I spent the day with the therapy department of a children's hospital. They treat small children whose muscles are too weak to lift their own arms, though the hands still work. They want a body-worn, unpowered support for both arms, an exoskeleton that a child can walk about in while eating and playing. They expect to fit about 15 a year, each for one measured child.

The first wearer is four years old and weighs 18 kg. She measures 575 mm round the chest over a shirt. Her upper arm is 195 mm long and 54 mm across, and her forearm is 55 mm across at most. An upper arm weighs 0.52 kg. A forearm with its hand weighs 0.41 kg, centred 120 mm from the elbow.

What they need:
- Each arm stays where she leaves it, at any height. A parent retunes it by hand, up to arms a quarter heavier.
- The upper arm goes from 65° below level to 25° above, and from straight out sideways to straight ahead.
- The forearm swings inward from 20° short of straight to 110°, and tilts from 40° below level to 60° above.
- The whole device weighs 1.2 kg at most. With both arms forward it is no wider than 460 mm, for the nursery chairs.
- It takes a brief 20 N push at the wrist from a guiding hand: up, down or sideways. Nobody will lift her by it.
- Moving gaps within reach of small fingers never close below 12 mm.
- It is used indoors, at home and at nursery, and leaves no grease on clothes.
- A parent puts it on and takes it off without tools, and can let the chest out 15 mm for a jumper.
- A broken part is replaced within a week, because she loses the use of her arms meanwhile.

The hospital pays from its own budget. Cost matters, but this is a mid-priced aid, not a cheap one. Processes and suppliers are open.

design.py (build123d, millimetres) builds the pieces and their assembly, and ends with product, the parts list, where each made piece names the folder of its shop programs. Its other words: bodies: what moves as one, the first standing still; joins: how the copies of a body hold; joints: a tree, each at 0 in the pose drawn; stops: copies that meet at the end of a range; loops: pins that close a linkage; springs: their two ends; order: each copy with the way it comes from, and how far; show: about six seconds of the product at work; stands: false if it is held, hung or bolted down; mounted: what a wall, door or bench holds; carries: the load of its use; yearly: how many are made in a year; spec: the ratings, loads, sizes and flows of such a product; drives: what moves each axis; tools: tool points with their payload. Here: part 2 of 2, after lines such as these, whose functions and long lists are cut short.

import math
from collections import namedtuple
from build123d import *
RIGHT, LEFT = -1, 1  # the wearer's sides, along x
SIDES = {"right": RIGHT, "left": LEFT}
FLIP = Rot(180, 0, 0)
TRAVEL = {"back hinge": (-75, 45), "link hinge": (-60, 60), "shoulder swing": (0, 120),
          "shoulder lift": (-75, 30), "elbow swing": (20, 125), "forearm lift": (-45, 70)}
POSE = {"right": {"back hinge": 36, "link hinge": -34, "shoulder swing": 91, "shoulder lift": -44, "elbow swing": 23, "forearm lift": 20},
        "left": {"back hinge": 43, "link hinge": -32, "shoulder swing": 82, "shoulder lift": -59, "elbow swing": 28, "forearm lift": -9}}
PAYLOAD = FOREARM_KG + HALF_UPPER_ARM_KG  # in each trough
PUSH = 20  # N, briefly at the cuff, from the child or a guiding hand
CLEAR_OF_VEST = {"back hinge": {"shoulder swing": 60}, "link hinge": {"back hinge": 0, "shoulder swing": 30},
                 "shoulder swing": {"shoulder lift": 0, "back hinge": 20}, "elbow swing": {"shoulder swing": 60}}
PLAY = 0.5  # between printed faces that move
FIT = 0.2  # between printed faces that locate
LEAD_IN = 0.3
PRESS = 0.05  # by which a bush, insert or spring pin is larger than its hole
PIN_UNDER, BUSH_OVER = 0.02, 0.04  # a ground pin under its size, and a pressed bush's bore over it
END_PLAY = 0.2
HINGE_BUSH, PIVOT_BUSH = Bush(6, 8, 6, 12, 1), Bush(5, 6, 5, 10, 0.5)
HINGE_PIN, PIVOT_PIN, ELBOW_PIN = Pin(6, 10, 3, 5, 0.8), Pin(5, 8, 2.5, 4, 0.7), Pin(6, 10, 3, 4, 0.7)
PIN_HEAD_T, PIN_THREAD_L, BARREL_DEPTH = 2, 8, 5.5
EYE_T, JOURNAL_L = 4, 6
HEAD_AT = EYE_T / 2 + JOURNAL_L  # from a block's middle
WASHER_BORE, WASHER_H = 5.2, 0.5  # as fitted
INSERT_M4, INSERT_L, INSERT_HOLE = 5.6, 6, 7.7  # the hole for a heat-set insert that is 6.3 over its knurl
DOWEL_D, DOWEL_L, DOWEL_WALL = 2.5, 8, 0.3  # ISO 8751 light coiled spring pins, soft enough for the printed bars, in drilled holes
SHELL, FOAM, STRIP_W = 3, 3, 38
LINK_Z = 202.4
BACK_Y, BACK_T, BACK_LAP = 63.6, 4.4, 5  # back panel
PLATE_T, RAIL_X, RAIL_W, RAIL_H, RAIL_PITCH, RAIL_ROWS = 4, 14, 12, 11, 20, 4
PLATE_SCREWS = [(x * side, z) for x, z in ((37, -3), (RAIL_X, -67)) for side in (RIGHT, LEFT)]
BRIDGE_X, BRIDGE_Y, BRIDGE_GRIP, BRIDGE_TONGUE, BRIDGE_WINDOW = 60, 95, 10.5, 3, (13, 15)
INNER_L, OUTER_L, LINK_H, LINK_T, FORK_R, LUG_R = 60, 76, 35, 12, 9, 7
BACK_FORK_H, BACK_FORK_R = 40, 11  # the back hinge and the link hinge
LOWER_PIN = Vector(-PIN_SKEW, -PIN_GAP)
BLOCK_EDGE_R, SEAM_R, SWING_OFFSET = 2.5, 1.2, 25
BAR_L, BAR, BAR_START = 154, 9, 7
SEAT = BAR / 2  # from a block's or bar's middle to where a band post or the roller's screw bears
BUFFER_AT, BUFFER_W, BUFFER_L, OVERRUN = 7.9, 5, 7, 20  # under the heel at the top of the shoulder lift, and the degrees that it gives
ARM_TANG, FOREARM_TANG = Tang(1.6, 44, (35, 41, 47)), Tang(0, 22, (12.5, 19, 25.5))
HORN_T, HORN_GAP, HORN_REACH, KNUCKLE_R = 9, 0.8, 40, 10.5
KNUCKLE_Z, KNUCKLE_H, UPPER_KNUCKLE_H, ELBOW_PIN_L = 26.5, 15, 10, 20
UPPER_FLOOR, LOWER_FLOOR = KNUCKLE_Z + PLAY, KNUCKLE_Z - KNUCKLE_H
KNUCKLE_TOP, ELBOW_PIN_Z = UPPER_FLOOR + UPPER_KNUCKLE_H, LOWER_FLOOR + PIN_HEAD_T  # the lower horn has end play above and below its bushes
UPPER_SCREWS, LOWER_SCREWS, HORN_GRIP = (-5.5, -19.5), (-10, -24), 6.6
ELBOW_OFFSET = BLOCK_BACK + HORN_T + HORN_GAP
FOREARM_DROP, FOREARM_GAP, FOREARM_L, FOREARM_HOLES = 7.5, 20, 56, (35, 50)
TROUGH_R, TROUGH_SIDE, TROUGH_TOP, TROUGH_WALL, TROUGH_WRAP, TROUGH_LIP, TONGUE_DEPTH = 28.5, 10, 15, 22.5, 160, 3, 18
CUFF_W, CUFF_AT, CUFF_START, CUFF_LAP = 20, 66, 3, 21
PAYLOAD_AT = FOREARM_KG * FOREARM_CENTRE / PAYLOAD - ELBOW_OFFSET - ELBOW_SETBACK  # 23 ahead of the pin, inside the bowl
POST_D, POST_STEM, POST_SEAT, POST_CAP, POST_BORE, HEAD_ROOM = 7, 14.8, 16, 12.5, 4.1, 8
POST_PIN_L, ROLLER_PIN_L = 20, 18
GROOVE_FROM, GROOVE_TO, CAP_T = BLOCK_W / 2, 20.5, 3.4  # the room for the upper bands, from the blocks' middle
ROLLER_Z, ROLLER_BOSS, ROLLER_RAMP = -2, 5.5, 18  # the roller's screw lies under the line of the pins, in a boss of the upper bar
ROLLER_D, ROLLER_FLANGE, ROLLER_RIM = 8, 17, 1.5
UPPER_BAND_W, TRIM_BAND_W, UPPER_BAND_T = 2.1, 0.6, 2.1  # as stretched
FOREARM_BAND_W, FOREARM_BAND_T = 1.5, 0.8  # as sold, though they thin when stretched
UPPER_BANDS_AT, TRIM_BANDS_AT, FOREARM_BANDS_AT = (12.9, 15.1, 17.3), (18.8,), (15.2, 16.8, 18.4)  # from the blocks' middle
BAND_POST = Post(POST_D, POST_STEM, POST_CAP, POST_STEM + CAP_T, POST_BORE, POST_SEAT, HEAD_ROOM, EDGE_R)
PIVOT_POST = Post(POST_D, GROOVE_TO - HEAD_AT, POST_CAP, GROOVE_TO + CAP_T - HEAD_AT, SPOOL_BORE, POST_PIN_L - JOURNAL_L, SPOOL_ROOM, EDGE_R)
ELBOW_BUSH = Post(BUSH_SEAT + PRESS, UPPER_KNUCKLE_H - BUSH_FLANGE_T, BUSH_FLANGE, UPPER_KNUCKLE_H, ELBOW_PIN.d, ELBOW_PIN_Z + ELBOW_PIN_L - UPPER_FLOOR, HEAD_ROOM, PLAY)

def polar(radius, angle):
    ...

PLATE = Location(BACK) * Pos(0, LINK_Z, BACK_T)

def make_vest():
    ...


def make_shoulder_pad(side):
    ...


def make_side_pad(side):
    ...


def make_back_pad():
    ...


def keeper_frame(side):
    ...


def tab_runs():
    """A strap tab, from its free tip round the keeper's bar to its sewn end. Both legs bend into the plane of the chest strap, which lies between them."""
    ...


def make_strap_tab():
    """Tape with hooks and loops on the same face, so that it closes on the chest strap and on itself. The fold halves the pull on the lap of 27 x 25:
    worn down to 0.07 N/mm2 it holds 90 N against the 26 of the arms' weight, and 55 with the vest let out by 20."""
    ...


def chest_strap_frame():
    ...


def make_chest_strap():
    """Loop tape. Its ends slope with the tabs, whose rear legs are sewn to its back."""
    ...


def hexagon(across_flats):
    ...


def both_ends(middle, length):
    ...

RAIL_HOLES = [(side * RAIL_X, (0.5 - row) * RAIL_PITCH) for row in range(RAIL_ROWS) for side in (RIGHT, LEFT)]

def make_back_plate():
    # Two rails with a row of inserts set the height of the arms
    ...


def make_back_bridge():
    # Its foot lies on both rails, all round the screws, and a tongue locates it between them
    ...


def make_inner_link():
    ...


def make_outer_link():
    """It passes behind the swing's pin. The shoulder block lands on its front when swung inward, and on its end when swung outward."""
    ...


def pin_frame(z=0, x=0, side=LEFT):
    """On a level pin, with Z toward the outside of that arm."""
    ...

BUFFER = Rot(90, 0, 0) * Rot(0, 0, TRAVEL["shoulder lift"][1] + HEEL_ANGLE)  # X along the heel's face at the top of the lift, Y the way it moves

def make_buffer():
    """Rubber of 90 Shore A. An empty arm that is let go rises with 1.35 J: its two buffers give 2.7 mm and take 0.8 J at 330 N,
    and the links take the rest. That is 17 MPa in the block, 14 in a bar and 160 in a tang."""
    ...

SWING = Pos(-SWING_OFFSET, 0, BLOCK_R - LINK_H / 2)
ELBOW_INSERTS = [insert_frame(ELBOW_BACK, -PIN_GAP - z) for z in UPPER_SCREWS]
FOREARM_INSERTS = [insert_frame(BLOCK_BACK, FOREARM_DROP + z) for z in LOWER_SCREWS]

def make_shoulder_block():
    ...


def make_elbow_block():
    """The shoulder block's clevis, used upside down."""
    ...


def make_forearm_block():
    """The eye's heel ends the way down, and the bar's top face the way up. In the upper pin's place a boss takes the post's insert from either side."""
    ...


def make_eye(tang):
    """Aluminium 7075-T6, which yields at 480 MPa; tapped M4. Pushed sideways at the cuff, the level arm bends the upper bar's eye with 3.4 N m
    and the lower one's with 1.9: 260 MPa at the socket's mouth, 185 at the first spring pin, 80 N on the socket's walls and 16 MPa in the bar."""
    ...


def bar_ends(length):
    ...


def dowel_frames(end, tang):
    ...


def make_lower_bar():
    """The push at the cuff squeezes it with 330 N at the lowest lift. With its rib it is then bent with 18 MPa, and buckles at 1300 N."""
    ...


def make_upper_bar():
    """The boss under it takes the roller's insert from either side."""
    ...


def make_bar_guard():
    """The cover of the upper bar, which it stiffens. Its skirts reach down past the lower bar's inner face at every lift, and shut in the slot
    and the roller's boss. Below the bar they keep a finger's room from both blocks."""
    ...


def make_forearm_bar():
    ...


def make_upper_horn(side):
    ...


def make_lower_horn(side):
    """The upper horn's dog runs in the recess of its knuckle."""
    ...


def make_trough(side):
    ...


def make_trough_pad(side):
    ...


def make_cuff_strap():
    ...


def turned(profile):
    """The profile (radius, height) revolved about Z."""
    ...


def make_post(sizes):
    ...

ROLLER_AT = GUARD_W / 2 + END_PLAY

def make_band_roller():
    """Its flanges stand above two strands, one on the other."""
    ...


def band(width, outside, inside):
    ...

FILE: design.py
def make_upper_band(lift, width):
    """Both strands pass over the roller. The run behind it keeps its length and takes up most of the band's free length,
    so the pull grows with the distance from roller to elbow post, and the arm is balanced at every height."""
    top, low = Vector(0, 0), polar(BAR_L, lift) + LOWER_PIN
    roller = Vector(BAR_L / 2, ROLLER_Z).rotate(Axis.Z, lift)
    t = UPPER_BAND_T
    post, under, over = POST_D / 2, ROLLER_D / 2, ROLLER_D / 2 + t + FIT / 2
    return band(width, [(top, post + t), (roller, over + t), (low, post + t), (roller, -under)],
                [(top, post), (roller, over), (low, post), (roller, -under - t)])


def make_forearm_band(lift):
    posts = [Vector(0, 0), Vector(FOREARM_HOLES[1], -BAR / 2).rotate(Axis.Z, lift) - Vector(0, FOREARM_GAP)]
    return band(FOREARM_BAND_W, [(p, POST_D / 2 + FOREARM_BAND_T) for p in posts], [(p, POST_D / 2) for p in posts])


# ---------------------------------------------------------------- standard parts

def screw(d, length, head, key, socket):
    """head: its profile from the shank to the top."""
    tip = 0.11 * d
    with BuildPart() as part:
        add(turned([(0, -length), (d / 2 - tip, -length), (d / 2, tip - length), *head, (0, head[-1][1])]))
        extrude(Pos(0, 0, head[-1][1]) * hexagon(key), -socket, mode=Mode.SUBTRACT)
    return part.part


def make_cap_screw(length):
    return screw(4, length, [(2, 0), (3.5, 0), (3.5, 3.6), (3.15, 4)], 3, 2.2)


def make_button_screw(d, length):
    rim, height = 0.95 * d, 0.55 * d
    with BuildPart() as part:
        add(screw(d, length, [(d / 2, 0), (rim, 0), (rim, height)], d / 2 + 0.5, 0.33 * d))
        fillet(part.edges().group_by(Axis.Z)[-1].filter_by(GeomType.CIRCLE), 0.475 * d)
    return part.part


def make_countersunk_screw(d, length):
    return screw(d, length, [(d / 2, -0.62 * d), (1.12 * d, 0)], d / 2 + 0.5, 0.38 * d)


SHOULDER_SCREWS = {"Hinge screw": (HINGE_PIN, BACK_FORK_H), "Swing screw": (HINGE_PIN, LINK_H), "Pin screw": (PIVOT_PIN, JOURNAL_L),
                   "Pivot post screw": (PIVOT_PIN, POST_PIN_L), "Roller screw": (PIVOT_PIN, ROLLER_PIN_L)}
BARREL_NUTS = {"Pin nut": (PIVOT_PIN, JOURNAL_L, BARREL_DEPTH), "Elbow pin": (ELBOW_PIN, ELBOW_PIN_L, BARREL_DEPTH + 2)}


def make_shoulder_screw(pin, length):
    """Its head bears on z = 0, and its thread follows the shoulder."""
    core, shoulder, head = pin.thread / 2, (pin.d - PIN_UNDER) / 2, pin.head / 2
    profile = [(core, -length), (shoulder, -length), (shoulder, 0), (head, 0), (head, PIN_HEAD_T - PLAY), (head - PLAY, PIN_HEAD_T)]
    return screw(pin.thread, length + PIN_THREAD_L, profile, pin.key, PIN_HEAD_T - FIT)


def make_barrel_nut(pin, length, depth):
    """A headed pin that is tapped from its end."""
    core, barrel, head = pin.thread / 2, (pin.d - PIN_UNDER) / 2, pin.head / 2
    with BuildPart() as nut:
        add(turned([(0, depth - length), (core, depth - length), (core, -length), (barrel, -length), (barrel, 0), (head, 0),
                    (head, PIN_HEAD_T - PLAY), (head - PLAY, PIN_HEAD_T), (0, PIN_HEAD_T)]))
        extrude(Pos(0, 0, PIN_HEAD_T) * hexagon(pin.key), FIT - PIN_HEAD_T, mode=Mode.SUBTRACT)
    return nut.part


def make_bush(bush):
    """Its flange's face lies on z = 0."""
    bore, seat, flange = (bush.bore + BUSH_OVER) / 2, (bush.seat + PRESS) / 2, bush.flange / 2
    return turned([(bore, -bush.length), (seat - FIT, -bush.length), (seat, LEAD_IN - bush.length), (seat, -bush.flange_t), (flange, -bush.flange_t),
                   (flange, 0), (bore + FIT, 0), (bore, -FIT)])


def make_lock_nut():
    with BuildPart() as nut:
        extrude(hexagon(8), 4.7)
        Cone(3.9, 3.3, 6.2, align=(Align.CENTER, Align.CENTER, Align.MIN))
        Hole(HINGE_PIN.thread / 2)
    return nut.part


def ring(bore, outside, low, high):
    return turned([(bore / 2, low), (outside / 2, low), (outside / 2, high), (bore / 2, high)])


def make_dowel():
    r, bore = (DOWEL_D + PRESS) / 2, DOWEL_D / 2 - DOWEL_WALL
    return turned([(bore, 0), (r - FIT, 0), (r, PLAY), (r, DOWEL_L - PLAY), (r - FIT, DOWEL_L), (bore, DOWEL_L)])


# ---------------------------------------------------------------- where each copy goes, on which body, and in which step

places, bodies, joins, joints, loops, stops, springs, tools, cuffs, order = {}, {"vest": []}, [], [], [], [], [], [], [], []


def point(place):
    return [round(v, 4) for v in place.position]


def direction(place, way=(0, 0, 1)):
    return [round(v, 6) for v in (place * Pos(*way)).position - place.position]


def copy(piece, body, place):
    places.setdefault(piece, []).append(place)
    bodies.setdefault(body, []).append(name := f"{piece}-{len(places[piece])}")
    return name


def put(steps, piece, body, place, way=(0, 0, 1), travel=30, onto=None, by="press"):
    """One copy, brought in along way in its own frame."""
    name = copy(piece, body, place)
    steps.append({"put": [name], "from": direction(place, way), "travel": travel} if steps else {"put": [name]})
    if onto:
        joins.append([name, onto, by])
    return name


def put_group(steps, name, group, place, way, travel=40):
    steps.extend([{"group": name, "steps": group}, {"put": ["@" + name], "from": direction(place, way), "travel": travel}])


def put_insert(steps, body, mouth, onto):
    put(steps, "Insert M4", body, mouth, travel=10, onto=onto)


def put_level_pivot(steps, clevis, body, bar_body, middle, post=False, washers="Friction washer"):
    """The eye holds the screw while the nut is tightened, so one key does both in turn. Gives a wave washer and the bush that it presses on."""
    outside, inside = both_ends(middle, 2 * HEAD_AT)
    gap, washer = Pos(0, 0, -END_PLAY if post else -WASHER_H), None
    for head, piece in ((outside, "Pivot post screw" if post else "Pin screw"), (inside, "Pin nut")):
        bush = put(steps, "Pivot bush", body, head * gap, travel=10, onto=clevis)
        if not post:
            washer = put(steps, washers, bar_body, head * gap, travel=10)
        elif head is outside:
            put(steps, "Pivot post", bar_body, head, travel=10)
            head = head * Pos(0, 0, PIVOT_POST.seat)
        put(steps, piece, bar_body, head)
    return [washer, bush]


def put_post(steps, body, foot):
    put(steps, "Band post", body, foot, travel=10)
    put(steps, "Post screw", body, foot * Pos(0, 0, POST_SEAT), travel=35)


def hinge(hand, name, on, moves, place, axis, low=None, high=None, **more):
    """low, high: the two copies that meet at that end of its travel."""
    joint = {"name": f"{hand} {name}", "type": "hinge", "on": on, "moves": moves, "at": point(place), "axis": direction(place, axis), **more}
    if name in TRAVEL:
        joint["range"] = [end - POSE[hand][name] for end in TRAVEL[name]]
        joint["after"] = {f"{hand} {first}": angle - POSE[hand][first] for first, angle in CLEAR_OF_VEST.get(name, {}).items()}
        stops.extend({"joint": joint["name"], "at": end, "between": pair} for end, pair in zip(joint["range"], (low, high or low)))
    joints.append(joint)


def put_vest():
    vest = put(order, "Vest", "vest", Pos())
    group = []
    plate = put(group, "Back plate", "vest", PLATE)
    for place in [Pos(x, z, RAIL_H) for x, z in RAIL_HOLES] + [Pos(x, z) * FLIP for x, z in PLATE_SCREWS]:
        put_insert(group, "vest", PLATE * place, plate)
    put_group(order, "back plate", group, PLATE, (0, 0, 1))
    for x, z in PLATE_SCREWS:
        put(order, "Vest screw", "vest", PLATE * Pos(x, z, -BACK_T) * FLIP, travel=15)
    sewn = []
    strap = put(sewn, "Chest strap", "vest", chest_strap_frame())
    for side in (RIGHT, LEFT):
        put(sewn, "Strap tab", "vest", keeper_frame(side), direction(tab_runs()[0], (0, 1, 0)), 35, strap, "sew")
    order.extend([{"group": "chest strap", "steps": sewn}, {"put": ["@chest strap"], "in_place": "threaded"}])
    put(order, "Back pad", "vest", PLATE * Pos(0, 0, -BACK_T - FOAM), (0, 0, -1), 20, vest, "glue")
    for hand, side in SIDES.items():
        put(order, f"{hand.title()} shoulder pad", "vest", Pos(), (-side, 0, -1), 12, vest, "glue")
        put(order, f"{hand.title()} side pad", "vest", Pos(), (-side, 0, 0), 12, vest, "glue")
    bridge = put(order, "Back bridge", "vest", Pos(0, BRIDGE_Y, LINK_Z), (0, 1, 0))
    for x, z in RAIL_HOLES[:4]:
        put(order, "Bridge screw", "vest", PLATE * Pos(x, z, RAIL_H + BRIDGE_GRIP))
    return bridge


def put_bar(piece, body, place, ends, eye="Eye", tang=ARM_TANG):
    """A bar with its eyes, as a group. A stepped punch sets the spring pins in the middle, so that they bear alike in both walls."""
    group, eyes = [], []
    bar = put(group, piece, body, place)
    for end in bar_ends(BAR_L)[:ends]:
        eyes.append(put(group, eye, body, place * end * Rot(90, 0, 0), (-1, 0, 0), tang.length))
        for hole in dowel_frames(end, tang):
            put(group, "Dowel", body, place * hole * Pos(0, 0, -DOWEL_L / 2), travel=12, onto=eyes[-1])
    return group, bar, eyes[0]


def put_buffer(group, body, block_place, clevis):
    return put(group, "Buffer", body, block_place * BUFFER * Pos(BUFFER_AT, BUFFER_L / 2), (0, -1, 0), 20, clevis, "glue")


def put_horn(group, piece, body, hinge_place, way, block_piece, block_place, seats):
    """A block with its inserts, and the horn that is screwed to its back."""
    clevis = put(group, block_piece, body, block_place)
    for seat in seats:
        put_insert(group, body, block_place * seat, clevis)
    name = put(group, piece, body, hinge_place, (-way, 0, 0), 15)
    for seat in seats:
        put(group, "Horn screw", body, block_place * seat * Pos(0, 0, HORN_GRIP), travel=15)
    return clevis, name


def put_arm(hand, fork):
    side, pose, Hand = SIDES[hand], POSE[hand], hand.title()
    inner, outer, shoulder, upper, lower, roller, elbow, carrier, forearm = (
        f"{hand} {name}" for name in ("inner link", "outer link", "shoulder block", "upper bar", "lower bar", "roller", "elbow block", "forearm block", "forearm"))
    inward, upward = (0, 0, -side), (0, -1, 0)
    turn = lambda name: Rot(0, 0, -side * pose[name])
    pin = lambda z=0, x=0: pin_frame(z, x, side)
    over, down = FLIP if side == LEFT else Pos(), Pos(LOWER_PIN.X, 0, LOWER_PIN.Y)

    # Two links and the shoulder block, on three upright hinges. Each lock nut seats on its screw's shoulder, and clamps no plastic.
    at, on = Pos(side * BRIDGE_X, BRIDGE_Y, LINK_Z) * Rot(0, 0, 90 - 90 * side), "vest"
    for name, piece, body, place, length, bolt, height in (("back hinge", "Inner link", inner, over, INNER_L, "Hinge screw", BACK_FORK_H),
                                                           ("link hinge", "Outer link", outer, over, OUTER_L, "Hinge screw", BACK_FORK_H),
                                                           ("shoulder swing", "Shoulder block", shoulder, SWING.inverse(), SWING_OFFSET, "Swing screw", LINK_H)):
        head, foot = both_ends(at, height - 2 * END_PLAY)
        for face in (head, foot):
            put(order, "Hinge bush", on, face, travel=12, onto=fork)
        tongue = copy(piece, body, at * turn(name) * place)
        order.append({"put": [tongue], "from": direction(at * Rot(0, 0, -side * (sum(TRAVEL[name]) / 2 + pose[name]) / 2), (1, 0, 0)), "travel": 20})
        put(order, bolt, body, head, travel=height + PIN_THREAD_L)
        put(order, "Lock nut", body, head * Pos(0, 0, -height) * FLIP, travel=12)
        hinge(hand, name, on, body, at, inward, [tongue, fork])
        top, at, on, fork = at * turn(name) * place, at * turn(name) * Pos(length, 0), body, tongue

    # The parallelogram
    lift = Rot(0, -pose["shoulder lift"], 0)
    end = top * lift * Pos(BAR_L, 0) * lift.inverse()
    buffer = put_buffer(order, shoulder, top, fork)
    group, bar, upper_eye = put_bar("Upper bar", upper, top * lift, 2)
    middle = top * lift * pin(ROLLER_Z, BAR_L / 2)
    put_insert(group, upper, middle * Pos(0, 0, SEAT), bar)
    put(group, "Bar guard", upper, top * lift, travel=45, onto=bar, by="glue")
    put(group, "Band roller", roller, middle * Pos(0, 0, ROLLER_AT), travel=15)
    put(group, "Roller screw", upper, middle * Pos(0, 0, SEAT + ROLLER_PIN_L))
    low_group, bar, lower_eye = put_bar("Lower bar", lower, top * down * lift * FLIP, 2)
    put_group(order, lower, low_group, top, (1, 0, -0.4), 25)
    friction = put_level_pivot(order, fork, shoulder, lower, top * down * pin())
    put_group(order, upper, group, top, (1, 0, 0), 25)
    put_level_pivot(order, fork, shoulder, upper, top * pin(), post=True)
    hinge(hand, "shoulder lift", shoulder, upper, top, upward, [lower_eye, fork], [upper_eye, buffer])
    hinge(hand, "lower bar", shoulder, lower, top * down, upward, holds_by=friction)
    hinge(hand, "roller", upper, roller, middle * Pos(0, 0, (GROOVE_FROM + GROOVE_TO) / 2), (0, 0, 1))
    loops.append({"between": [lower, elbow], "at": point(end * down), "axis": direction(end, upward)})

    # The elbow: two horns that meet above the child's joint. The forearm hangs on the head of the pin, which stands in the upper horn's bush.
    axis = end * Pos(ELBOW_OFFSET, -side * HORN_REACH)
    swung = axis * turn("elbow swing")
    post = swung * Pos(ELBOW_OFFSET, side * HORN_REACH, -FOREARM_DROP)
    group, upside_down = [], end * down * Rot(0, 180, 0)
    clevis, high_horn = put_horn(group, f"{Hand} upper horn", elbow, axis, -1, "Elbow block", upside_down, ELBOW_INSERTS)
    put_buffer(group, elbow, upside_down, clevis)
    put(group, "Elbow bush", elbow, axis * Pos(0, 0, UPPER_FLOOR), travel=12, onto=high_horn)
    put_group(order, elbow, group, end, (1, 0, -0.3), 25)
    friction = put_level_pivot(order, clevis, elbow, upper, end * pin())
    put_level_pivot(order, clevis, elbow, lower, end * down * pin(), post=True)
    hinge(hand, "elbow level", upper, elbow, end, upward, holds_by=friction)
    group, under = [], axis * Pos(0, 0, ELBOW_PIN_Z) * FLIP
    clevis, low_horn = put_horn(group, f"{Hand} lower horn", carrier, swung, 1, "Forearm block", post, FOREARM_INSERTS)
    for face in (axis * Pos(0, 0, UPPER_FLOOR - END_PLAY), under * Pos(0, 0, -END_PLAY)):
        put(group, "Hinge bush", carrier, face, travel=12, onto=low_horn)
    put_insert(group, carrier, post * pin() * Pos(0, 0, SEAT), clevis)
    put_post(group, carrier, post * pin() * Pos(0, 0, SEAT))
    put_group(order, carrier, group, axis, (0, 0, -1), 10)
    put(order, "Elbow pin", elbow, under, travel=25)
    put(order, "Elbow screw", elbow, axis * Pos(0, 0, ELBOW_PIN_Z + ELBOW_PIN_L), travel=12)
    hinge(hand, "elbow swing", elbow, carrier, axis * Pos(0, 0, KNUCKLE_Z), inward, [low_horn, high_horn])

    # The forearm
    root = post * Pos(0, 0, -FOREARM_GAP)
    beam = root * Rot(0, -pose["forearm lift"], 0)
    group, bar, eye = put_bar("Forearm bar", forearm, beam * FLIP, 1, "Forearm eye", FOREARM_TANG)
    put_group(order, forearm, group, root, (1, 0, 0))
    friction = put_level_pivot(order, clevis, carrier, forearm, root * pin(), washers="Forearm washer")
    near, far = (beam * pin(-BAR / 2, x) for x in FOREARM_HOLES)
    bowl = []
    trough = put(bowl, f"{Hand} trough", forearm, beam)
    for hole in (near, far):
        put_insert(bowl, forearm, hole * Pos(0, 0, -SEAT), trough)
    put(bowl, f"{Hand} trough pad", forearm, beam, travel=45, onto=trough, by="glue")
    put(bowl, "Cuff strap", forearm, beam * Pos(CUFF_AT, 0) * Rot(0, 0, 90 + 90 * side), (-side, 0, 0), 25, trough, "glue")
    put_group(order, f"{hand} trough", bowl, beam, (0, -side, 0), 10)
    put(order, "Trough screw", forearm, near * Pos(0, 0, SEAT), travel=20)
    put_post(order, forearm, far * Pos(0, 0, SEAT))
    hinge(hand, "forearm lift", carrier, forearm, root, upward, [eye, clevis], [bar, clevis], holds_by=friction)
    arm_axis = beam * Pos(0, -side * (TROUGH_SIDE + SHELL + TROUGH_R), TROUGH_TOP - TROUGH_WALL)
    tools.append({"on": trough, "at": point(arm_axis * Pos(PAYLOAD_AT, 0)), "payload_kg": round(PAYLOAD, 2)})
    cuffs.append({"on": trough, "at": point(arm_axis * Pos(CUFF_AT, 0))})

    # Rubber of shear modulus 0.55 MPa. The upper bands, stretched 1.8 to 2.1 times, lift 0.36, 0.91, 1.27 and 1.13 N m at -75, -44, 0 and 30 degrees, where payload
    # and links need 0.33, 0.91, 1.27 and 1.10. Washers and bushes hold 0.08 either way, so the arm stays where it is left. A wide band is worth 0.39 and a trim band 0.1,
    # Empty, both lifts rise to their stops.
    upper_ends = ((upper, top), (lower, end * down))
    for piece, body, offsets, ends in ((f"{Hand} forearm band", forearm, FOREARM_BANDS_AT, ((carrier, post), (forearm, beam * Pos(FOREARM_HOLES[1], 0, -BAR / 2)))),
                                       (f"{Hand} upper band", upper, UPPER_BANDS_AT, upper_ends), (f"{Hand} trim band", upper, TRIM_BANDS_AT, upper_ends)):
        for y in offsets:
            name = copy(piece, body, ends[0][1] * Pos(0, side * y))
            start, finish = ([anchor, point(place * Pos(0, side * y))] for anchor, place in ends)
            order.append({"put": [name], "in_place": "wound"})  # stretched over the posts' caps by hand
            springs.append({"copy": name, "from": start, "to": finish})


bridge_copy = put_vest()
for arm in SIDES:
    put_arm(arm, bridge_copy)


def copies(piece, shape):
    return [place * shape for place in places[piece]]


if __name__ == "__main__":
    assembly = Compound(children=[
        *copies("Vest", make_vest()),  # Vest
        *copies("Back pad", make_back_pad()),  # Back pad
        *copies("Right shoulder pad", make_shoulder_pad(RIGHT)),  # Right shoulder pad
        *copies("Left shoulder pad", make_shoulder_pad(LEFT)),  # Left shoulder pad
        *copies("Right side pad", make_side_pad(RIGHT)),  # Right side pad
        *copies("Left side pad", make_side_pad(LEFT)),  # Left side pad
        *copies("Strap tab", make_strap_tab()),  # Strap tab
        *copies("Chest strap", make_chest_strap()),  # Chest strap
        *copies("Back plate", make_back_plate()),  # Back plate
        *copies("Back bridge", make_back_bridge()),  # Back bridge
        *copies("Inner link", make_inner_link()),  # Inner link
        *copies("Outer link", make_outer_link()),  # Outer link
        *copies("Shoulder block", make_shoulder_block()),  # Shoulder block
        *copies("Upper bar", make_upper_bar()),  # Upper bar
        *copies("Lower bar", make_lower_bar()),  # Lower bar
        *copies("Eye", make_eye(ARM_TANG)),  # Eye
        *copies("Forearm eye", make_eye(FOREARM_TANG)),  # Forearm eye
        *copies("Buffer", make_buffer()),  # Buffer
        *copies("Bar guard", make_bar_guard()),  # Bar guard
        *copies("Elbow block", make_elbow_block()),  # Elbow block
        *copies("Right upper horn", make_upper_horn(RIGHT)),  # Right upper horn
        *copies("Left upper horn", make_upper_horn(LEFT)),  # Left upper horn
        *copies("Right lower horn", make_lower_horn(RIGHT)),  # Right lower horn
        *copies("Left lower horn", make_lower_horn(LEFT)),  # Left lower horn
        *copies("Forearm block", make_forearm_block()),  # Forearm block
        *copies("Forearm bar", make_forearm_bar()),  # Forearm bar
        *copies("Right trough", make_trough(RIGHT)),  # Right trough
        *copies("Left trough", make_trough(LEFT)),  # Left trough
        *copies("Right trough pad", make_trough_pad(RIGHT)),  # Right trough pad
        *copies("Left trough pad", make_trough_pad(LEFT)),  # Left trough pad
        *copies("Cuff strap", make_cuff_strap()),  # Cuff strap
        *copies("Band post", make_post(BAND_POST)),  # Band post
        *copies("Pivot post", make_post(PIVOT_POST)),  # Pivot post
        *copies("Elbow bush", make_post(ELBOW_BUSH)),  # Elbow bush
        *copies("Band roller", make_band_roller()),  # Band roller
        *copies("Right upper band", make_upper_band(POSE["right"]["shoulder lift"], UPPER_BAND_W)),  # Right upper band
        *copies("Left upper band", make_upper_band(POSE["left"]["shoulder lift"], UPPER_BAND_W)),  # Left upper band
        *copies("Right trim band", make_upper_band(POSE["right"]["shoulder lift"], TRIM_BAND_W)),  # Right trim band
        *copies("Left trim band", make_upper_band(POSE["left"]["shoulder lift"], TRIM_BAND_W)),  # Left trim band
        *copies("Right forearm band", make_forearm_band(POSE["right"]["forearm lift"])),  # Right forearm band
        *copies("Left forearm band", make_forearm_band(POSE["left"]["forearm lift"])),  # Left forearm band
        *copies("Hinge bush", make_bush(HINGE_BUSH)),  # Hinge bush
        *copies("Pivot bush", make_bush(PIVOT_BUSH)),  # Pivot bush
        *copies("Friction washer", ring(WASHER_BORE, PIVOT_PIN.head, 0, WASHER_H)),  # Friction washer
        *copies("Forearm washer", ring(WASHER_BORE, PIVOT_PIN.head, 0, WASHER_H)),  # Forearm washer
        *copies("Hinge screw", make_shoulder_screw(*SHOULDER_SCREWS["Hinge screw"])),  # Hinge screw
        *copies("Swing screw", make_shoulder_screw(*SHOULDER_SCREWS["Swing screw"])),  # Swing screw
        *copies("Pin screw", make_shoulder_screw(*SHOULDER_SCREWS["Pin screw"])),  # Pin screw
        *copies("Pivot post screw", make_shoulder_screw(*SHOULDER_SCREWS["Pivot post screw"])),  # Pivot post screw
        *copies("Roller screw", make_shoulder_screw(*SHOULDER_SCREWS["Roller screw"])),  # Roller screw
        *copies("Pin nut", make_barrel_nut(*BARREL_NUTS["Pin nut"])),  # Pin nut
        *copies("Elbow pin", make_barrel_nut(*BARREL_NUTS["Elbow pin"])),  # Elbow pin
        *copies("Bridge screw", make_cap_screw(16)),  # Bridge screw
        *copies("Post screw", make_button_screw(4, 30)),  # Post screw
        *copies("Trough screw", make_button_screw(4, 14)),  # Trough screw
        *copies("Horn screw", make_button_screw(4, 12)),  # Horn screw
        *copies("Elbow screw", make_button_screw(4, 6)),  # Elbow screw
        *copies("Vest screw", make_countersunk_screw(4, 10)),  # Vest screw
        *copies("Lock nut", make_lock_nut()),  # Lock nut
        *copies("Insert M4", ring(4, INSERT_M4 + PRESS, -INSERT_L, 0)),  # Insert M4
        *copies("Dowel", make_dowel()),  # Dowel
    ])


def made(material, finish, *names):
    return {name: {"folder": name.lower().replace(" ", "_"), "material": material, "finish": finish} for name in names}


def pair(*names):
    return [f"{hand.title()} {name}" for name in names for hand in SIDES]


def thread(male, d, pitch, start, end):
    return {"threads": [{"male": male, "d": d, "pitch": pitch, "from": [0, 0, start], "to": [0, 0, end]}]}


def flanged_bush(bush):
    return {"bought": f"flanged polymer bush {bush.bore} x {bush.seat} x {bush.length}, flange {bush.flange} x {bush.flange_t}", "material": "PA6-GF30", "finish": "#2c2c2e plastic"}


def rubber_band(sizes, grams):
    return {"bought": f"rubber band {sizes}, natural rubber", "material": "rubber NR", "finish": "#e8cc3c rubber", "grams": grams}


def pose_move(seconds, **angles):
    return {"move": {f"{hand} {name}": angle - POSE[hand][name] for hand, values in angles.items() for name, angle in zip(TRAVEL, values)}, "seconds": seconds}


BLACK_SCREW = {"finish": "blackened steel"}
GROUND_PIN = {"material": "stainless steel 303", **BLACK_SCREW}
product = {
    "name": "Paediatric two-arm support",
    "yearly": 15,
    "pieces": {
        **made("PA12", "#141414 paint", "Vest", *pair("trough", "upper horn", "lower horn")),
        **made("ABS", "#1a1a1c plastic", "Back plate", "Back bridge", "Inner link", "Outer link", "Shoulder block", "Upper bar", "Lower bar",
               "Bar guard", "Elbow block", "Forearm block", "Forearm bar"),
        **made("foam", "#262628 foam", "Back pad", *pair("shoulder pad", "side pad", "trough pad")),
        **made("fabric", "#121011 fabric", "Strap tab", "Chest strap", "Cuff strap"),
        **made("aluminium 7075-T6", "clear anodised aluminium", "Eye", "Forearm eye"),
        **made("rubber NBR", "black rubber", "Buffer"),
        **made("aluminium 6061-T6", "black anodised", "Band post", "Pivot post", "Elbow bush"),
        **made("acetal (POM)", "black plastic", "Band roller"),
        # Bands: length laid flat, width and thickness
        **{name: rubber_band("90 x 3 x 3", 1.5) for name in pair("upper band")},
        **{name: rubber_band("90 x 0.8 x 3", 0.4) for name in pair("trim band")},
        **{name: rubber_band("25 x 1.5 x 0.8", 0.06) for name in pair("forearm band")},
        # The bushes are of a self-lubricating nylon such as iglidur G, with a friction of about 0.12 on steel
        "Hinge bush": flanged_bush(HINGE_BUSH),
        "Pivot bush": flanged_bush(PIVOT_BUSH),
        "Friction washer": {"bought": "wave washer 5.2 x 8 x 0.12, free height 1, 15 N at 0.5", "material": "stainless spring steel 301", "finish": "stainless steel", "grams": 0.03},
        "Forearm washer": {"bought": "wave washer 5.2 x 8 x 0.2, free height 0.82, 45 N at 0.5", "material": "stainless spring steel 301", "finish": "stainless steel", "grams": 0.05},
        # All screws that have no lock nut have a nylon locking patch.
        **{name: {"bought": f"low-head socket shoulder screw {pin.d} x {length}, M{pin.thread} x {PIN_THREAD_L}", **GROUND_PIN,
                  **thread(True, pin.thread, pin.pitch, -length, -length - PIN_THREAD_L)} for name, (pin, length) in SHOULDER_SCREWS.items()},
        **{name: {"bought": f"low-head socket barrel nut {pin.d} x {length}, M{pin.thread}", **GROUND_PIN,
                  **thread(False, pin.thread, pin.pitch, -length, depth - length)} for name, (pin, length, depth) in BARREL_NUTS.items()},
        "Bridge screw": {"bought": "ISO4762 M4x16", **BLACK_SCREW},
        "Post screw": {"bought": "ISO7380 M4x30", **BLACK_SCREW},
        "Trough screw": {"bought": "ISO7380 M4x14", **BLACK_SCREW},
        "Horn screw": {"bought": "ISO7380 M4x12", **BLACK_SCREW},
        "Elbow screw": {"bought": "ISO7380 M4x6", "finish": "stainless steel"},
        "Vest screw": {"bought": "ISO10642 M4x10"},
        "Lock nut": {"bought": "ISO7040 M5", **BLACK_SCREW},
        "Insert M4": {"bought": "heat-set insert M4 x 6, knurl 6.3, for a hole of 5.6", "material": "brass C360", "finish": "brass", **thread(False, 4, 0.7, 0, -INSERT_L)},
        "Dowel": {"bought": "coiled spring pin ISO 8751 2.5 x 8", "material": "spring steel", **BLACK_SCREW},
    },
    "drives": [],  # unpowered: the wearer moves every axis
    "bodies": bodies, "joins": joins, "joints": joints, "loops": loops, "stops": stops, "springs": springs, "tools": tools, "order": order,
    "show": [pose_move(1.2, right=(36, -34, 67, -15, 21, 5), left=(43, -32, 58, -20, 21, 5)),
             pose_move(1.3, right=(36, -34, 90, -5, 70, 55)),
             pose_move(1.4, right=(42, -17, 37, 20, 21, 40), left=(44, -17, 32, 20, 21, 40)),
             pose_move(1.4, right=(36, -34, 67, -30, 21, 5), left=(43, -32, 81, -5, 70, 55)),
             pose_move(1.3, **{hand: angles.values() for hand, angles in POSE.items()})],
    "carries": [{"on": [tool["on"]], "newtons": round(9.81 * PAYLOAD)} for tool in tools],
    "stands": False, "mounted": ["Vest-1"],  # the child wears it, and nothing is bolted down
    "spec": {"grams": 960,
             "loads": [{**cuffs[0], "newtons": PUSH, "way": way} for way in ([0, 0, -1], [0, 0, 1], [1, 0, 0])]},
}
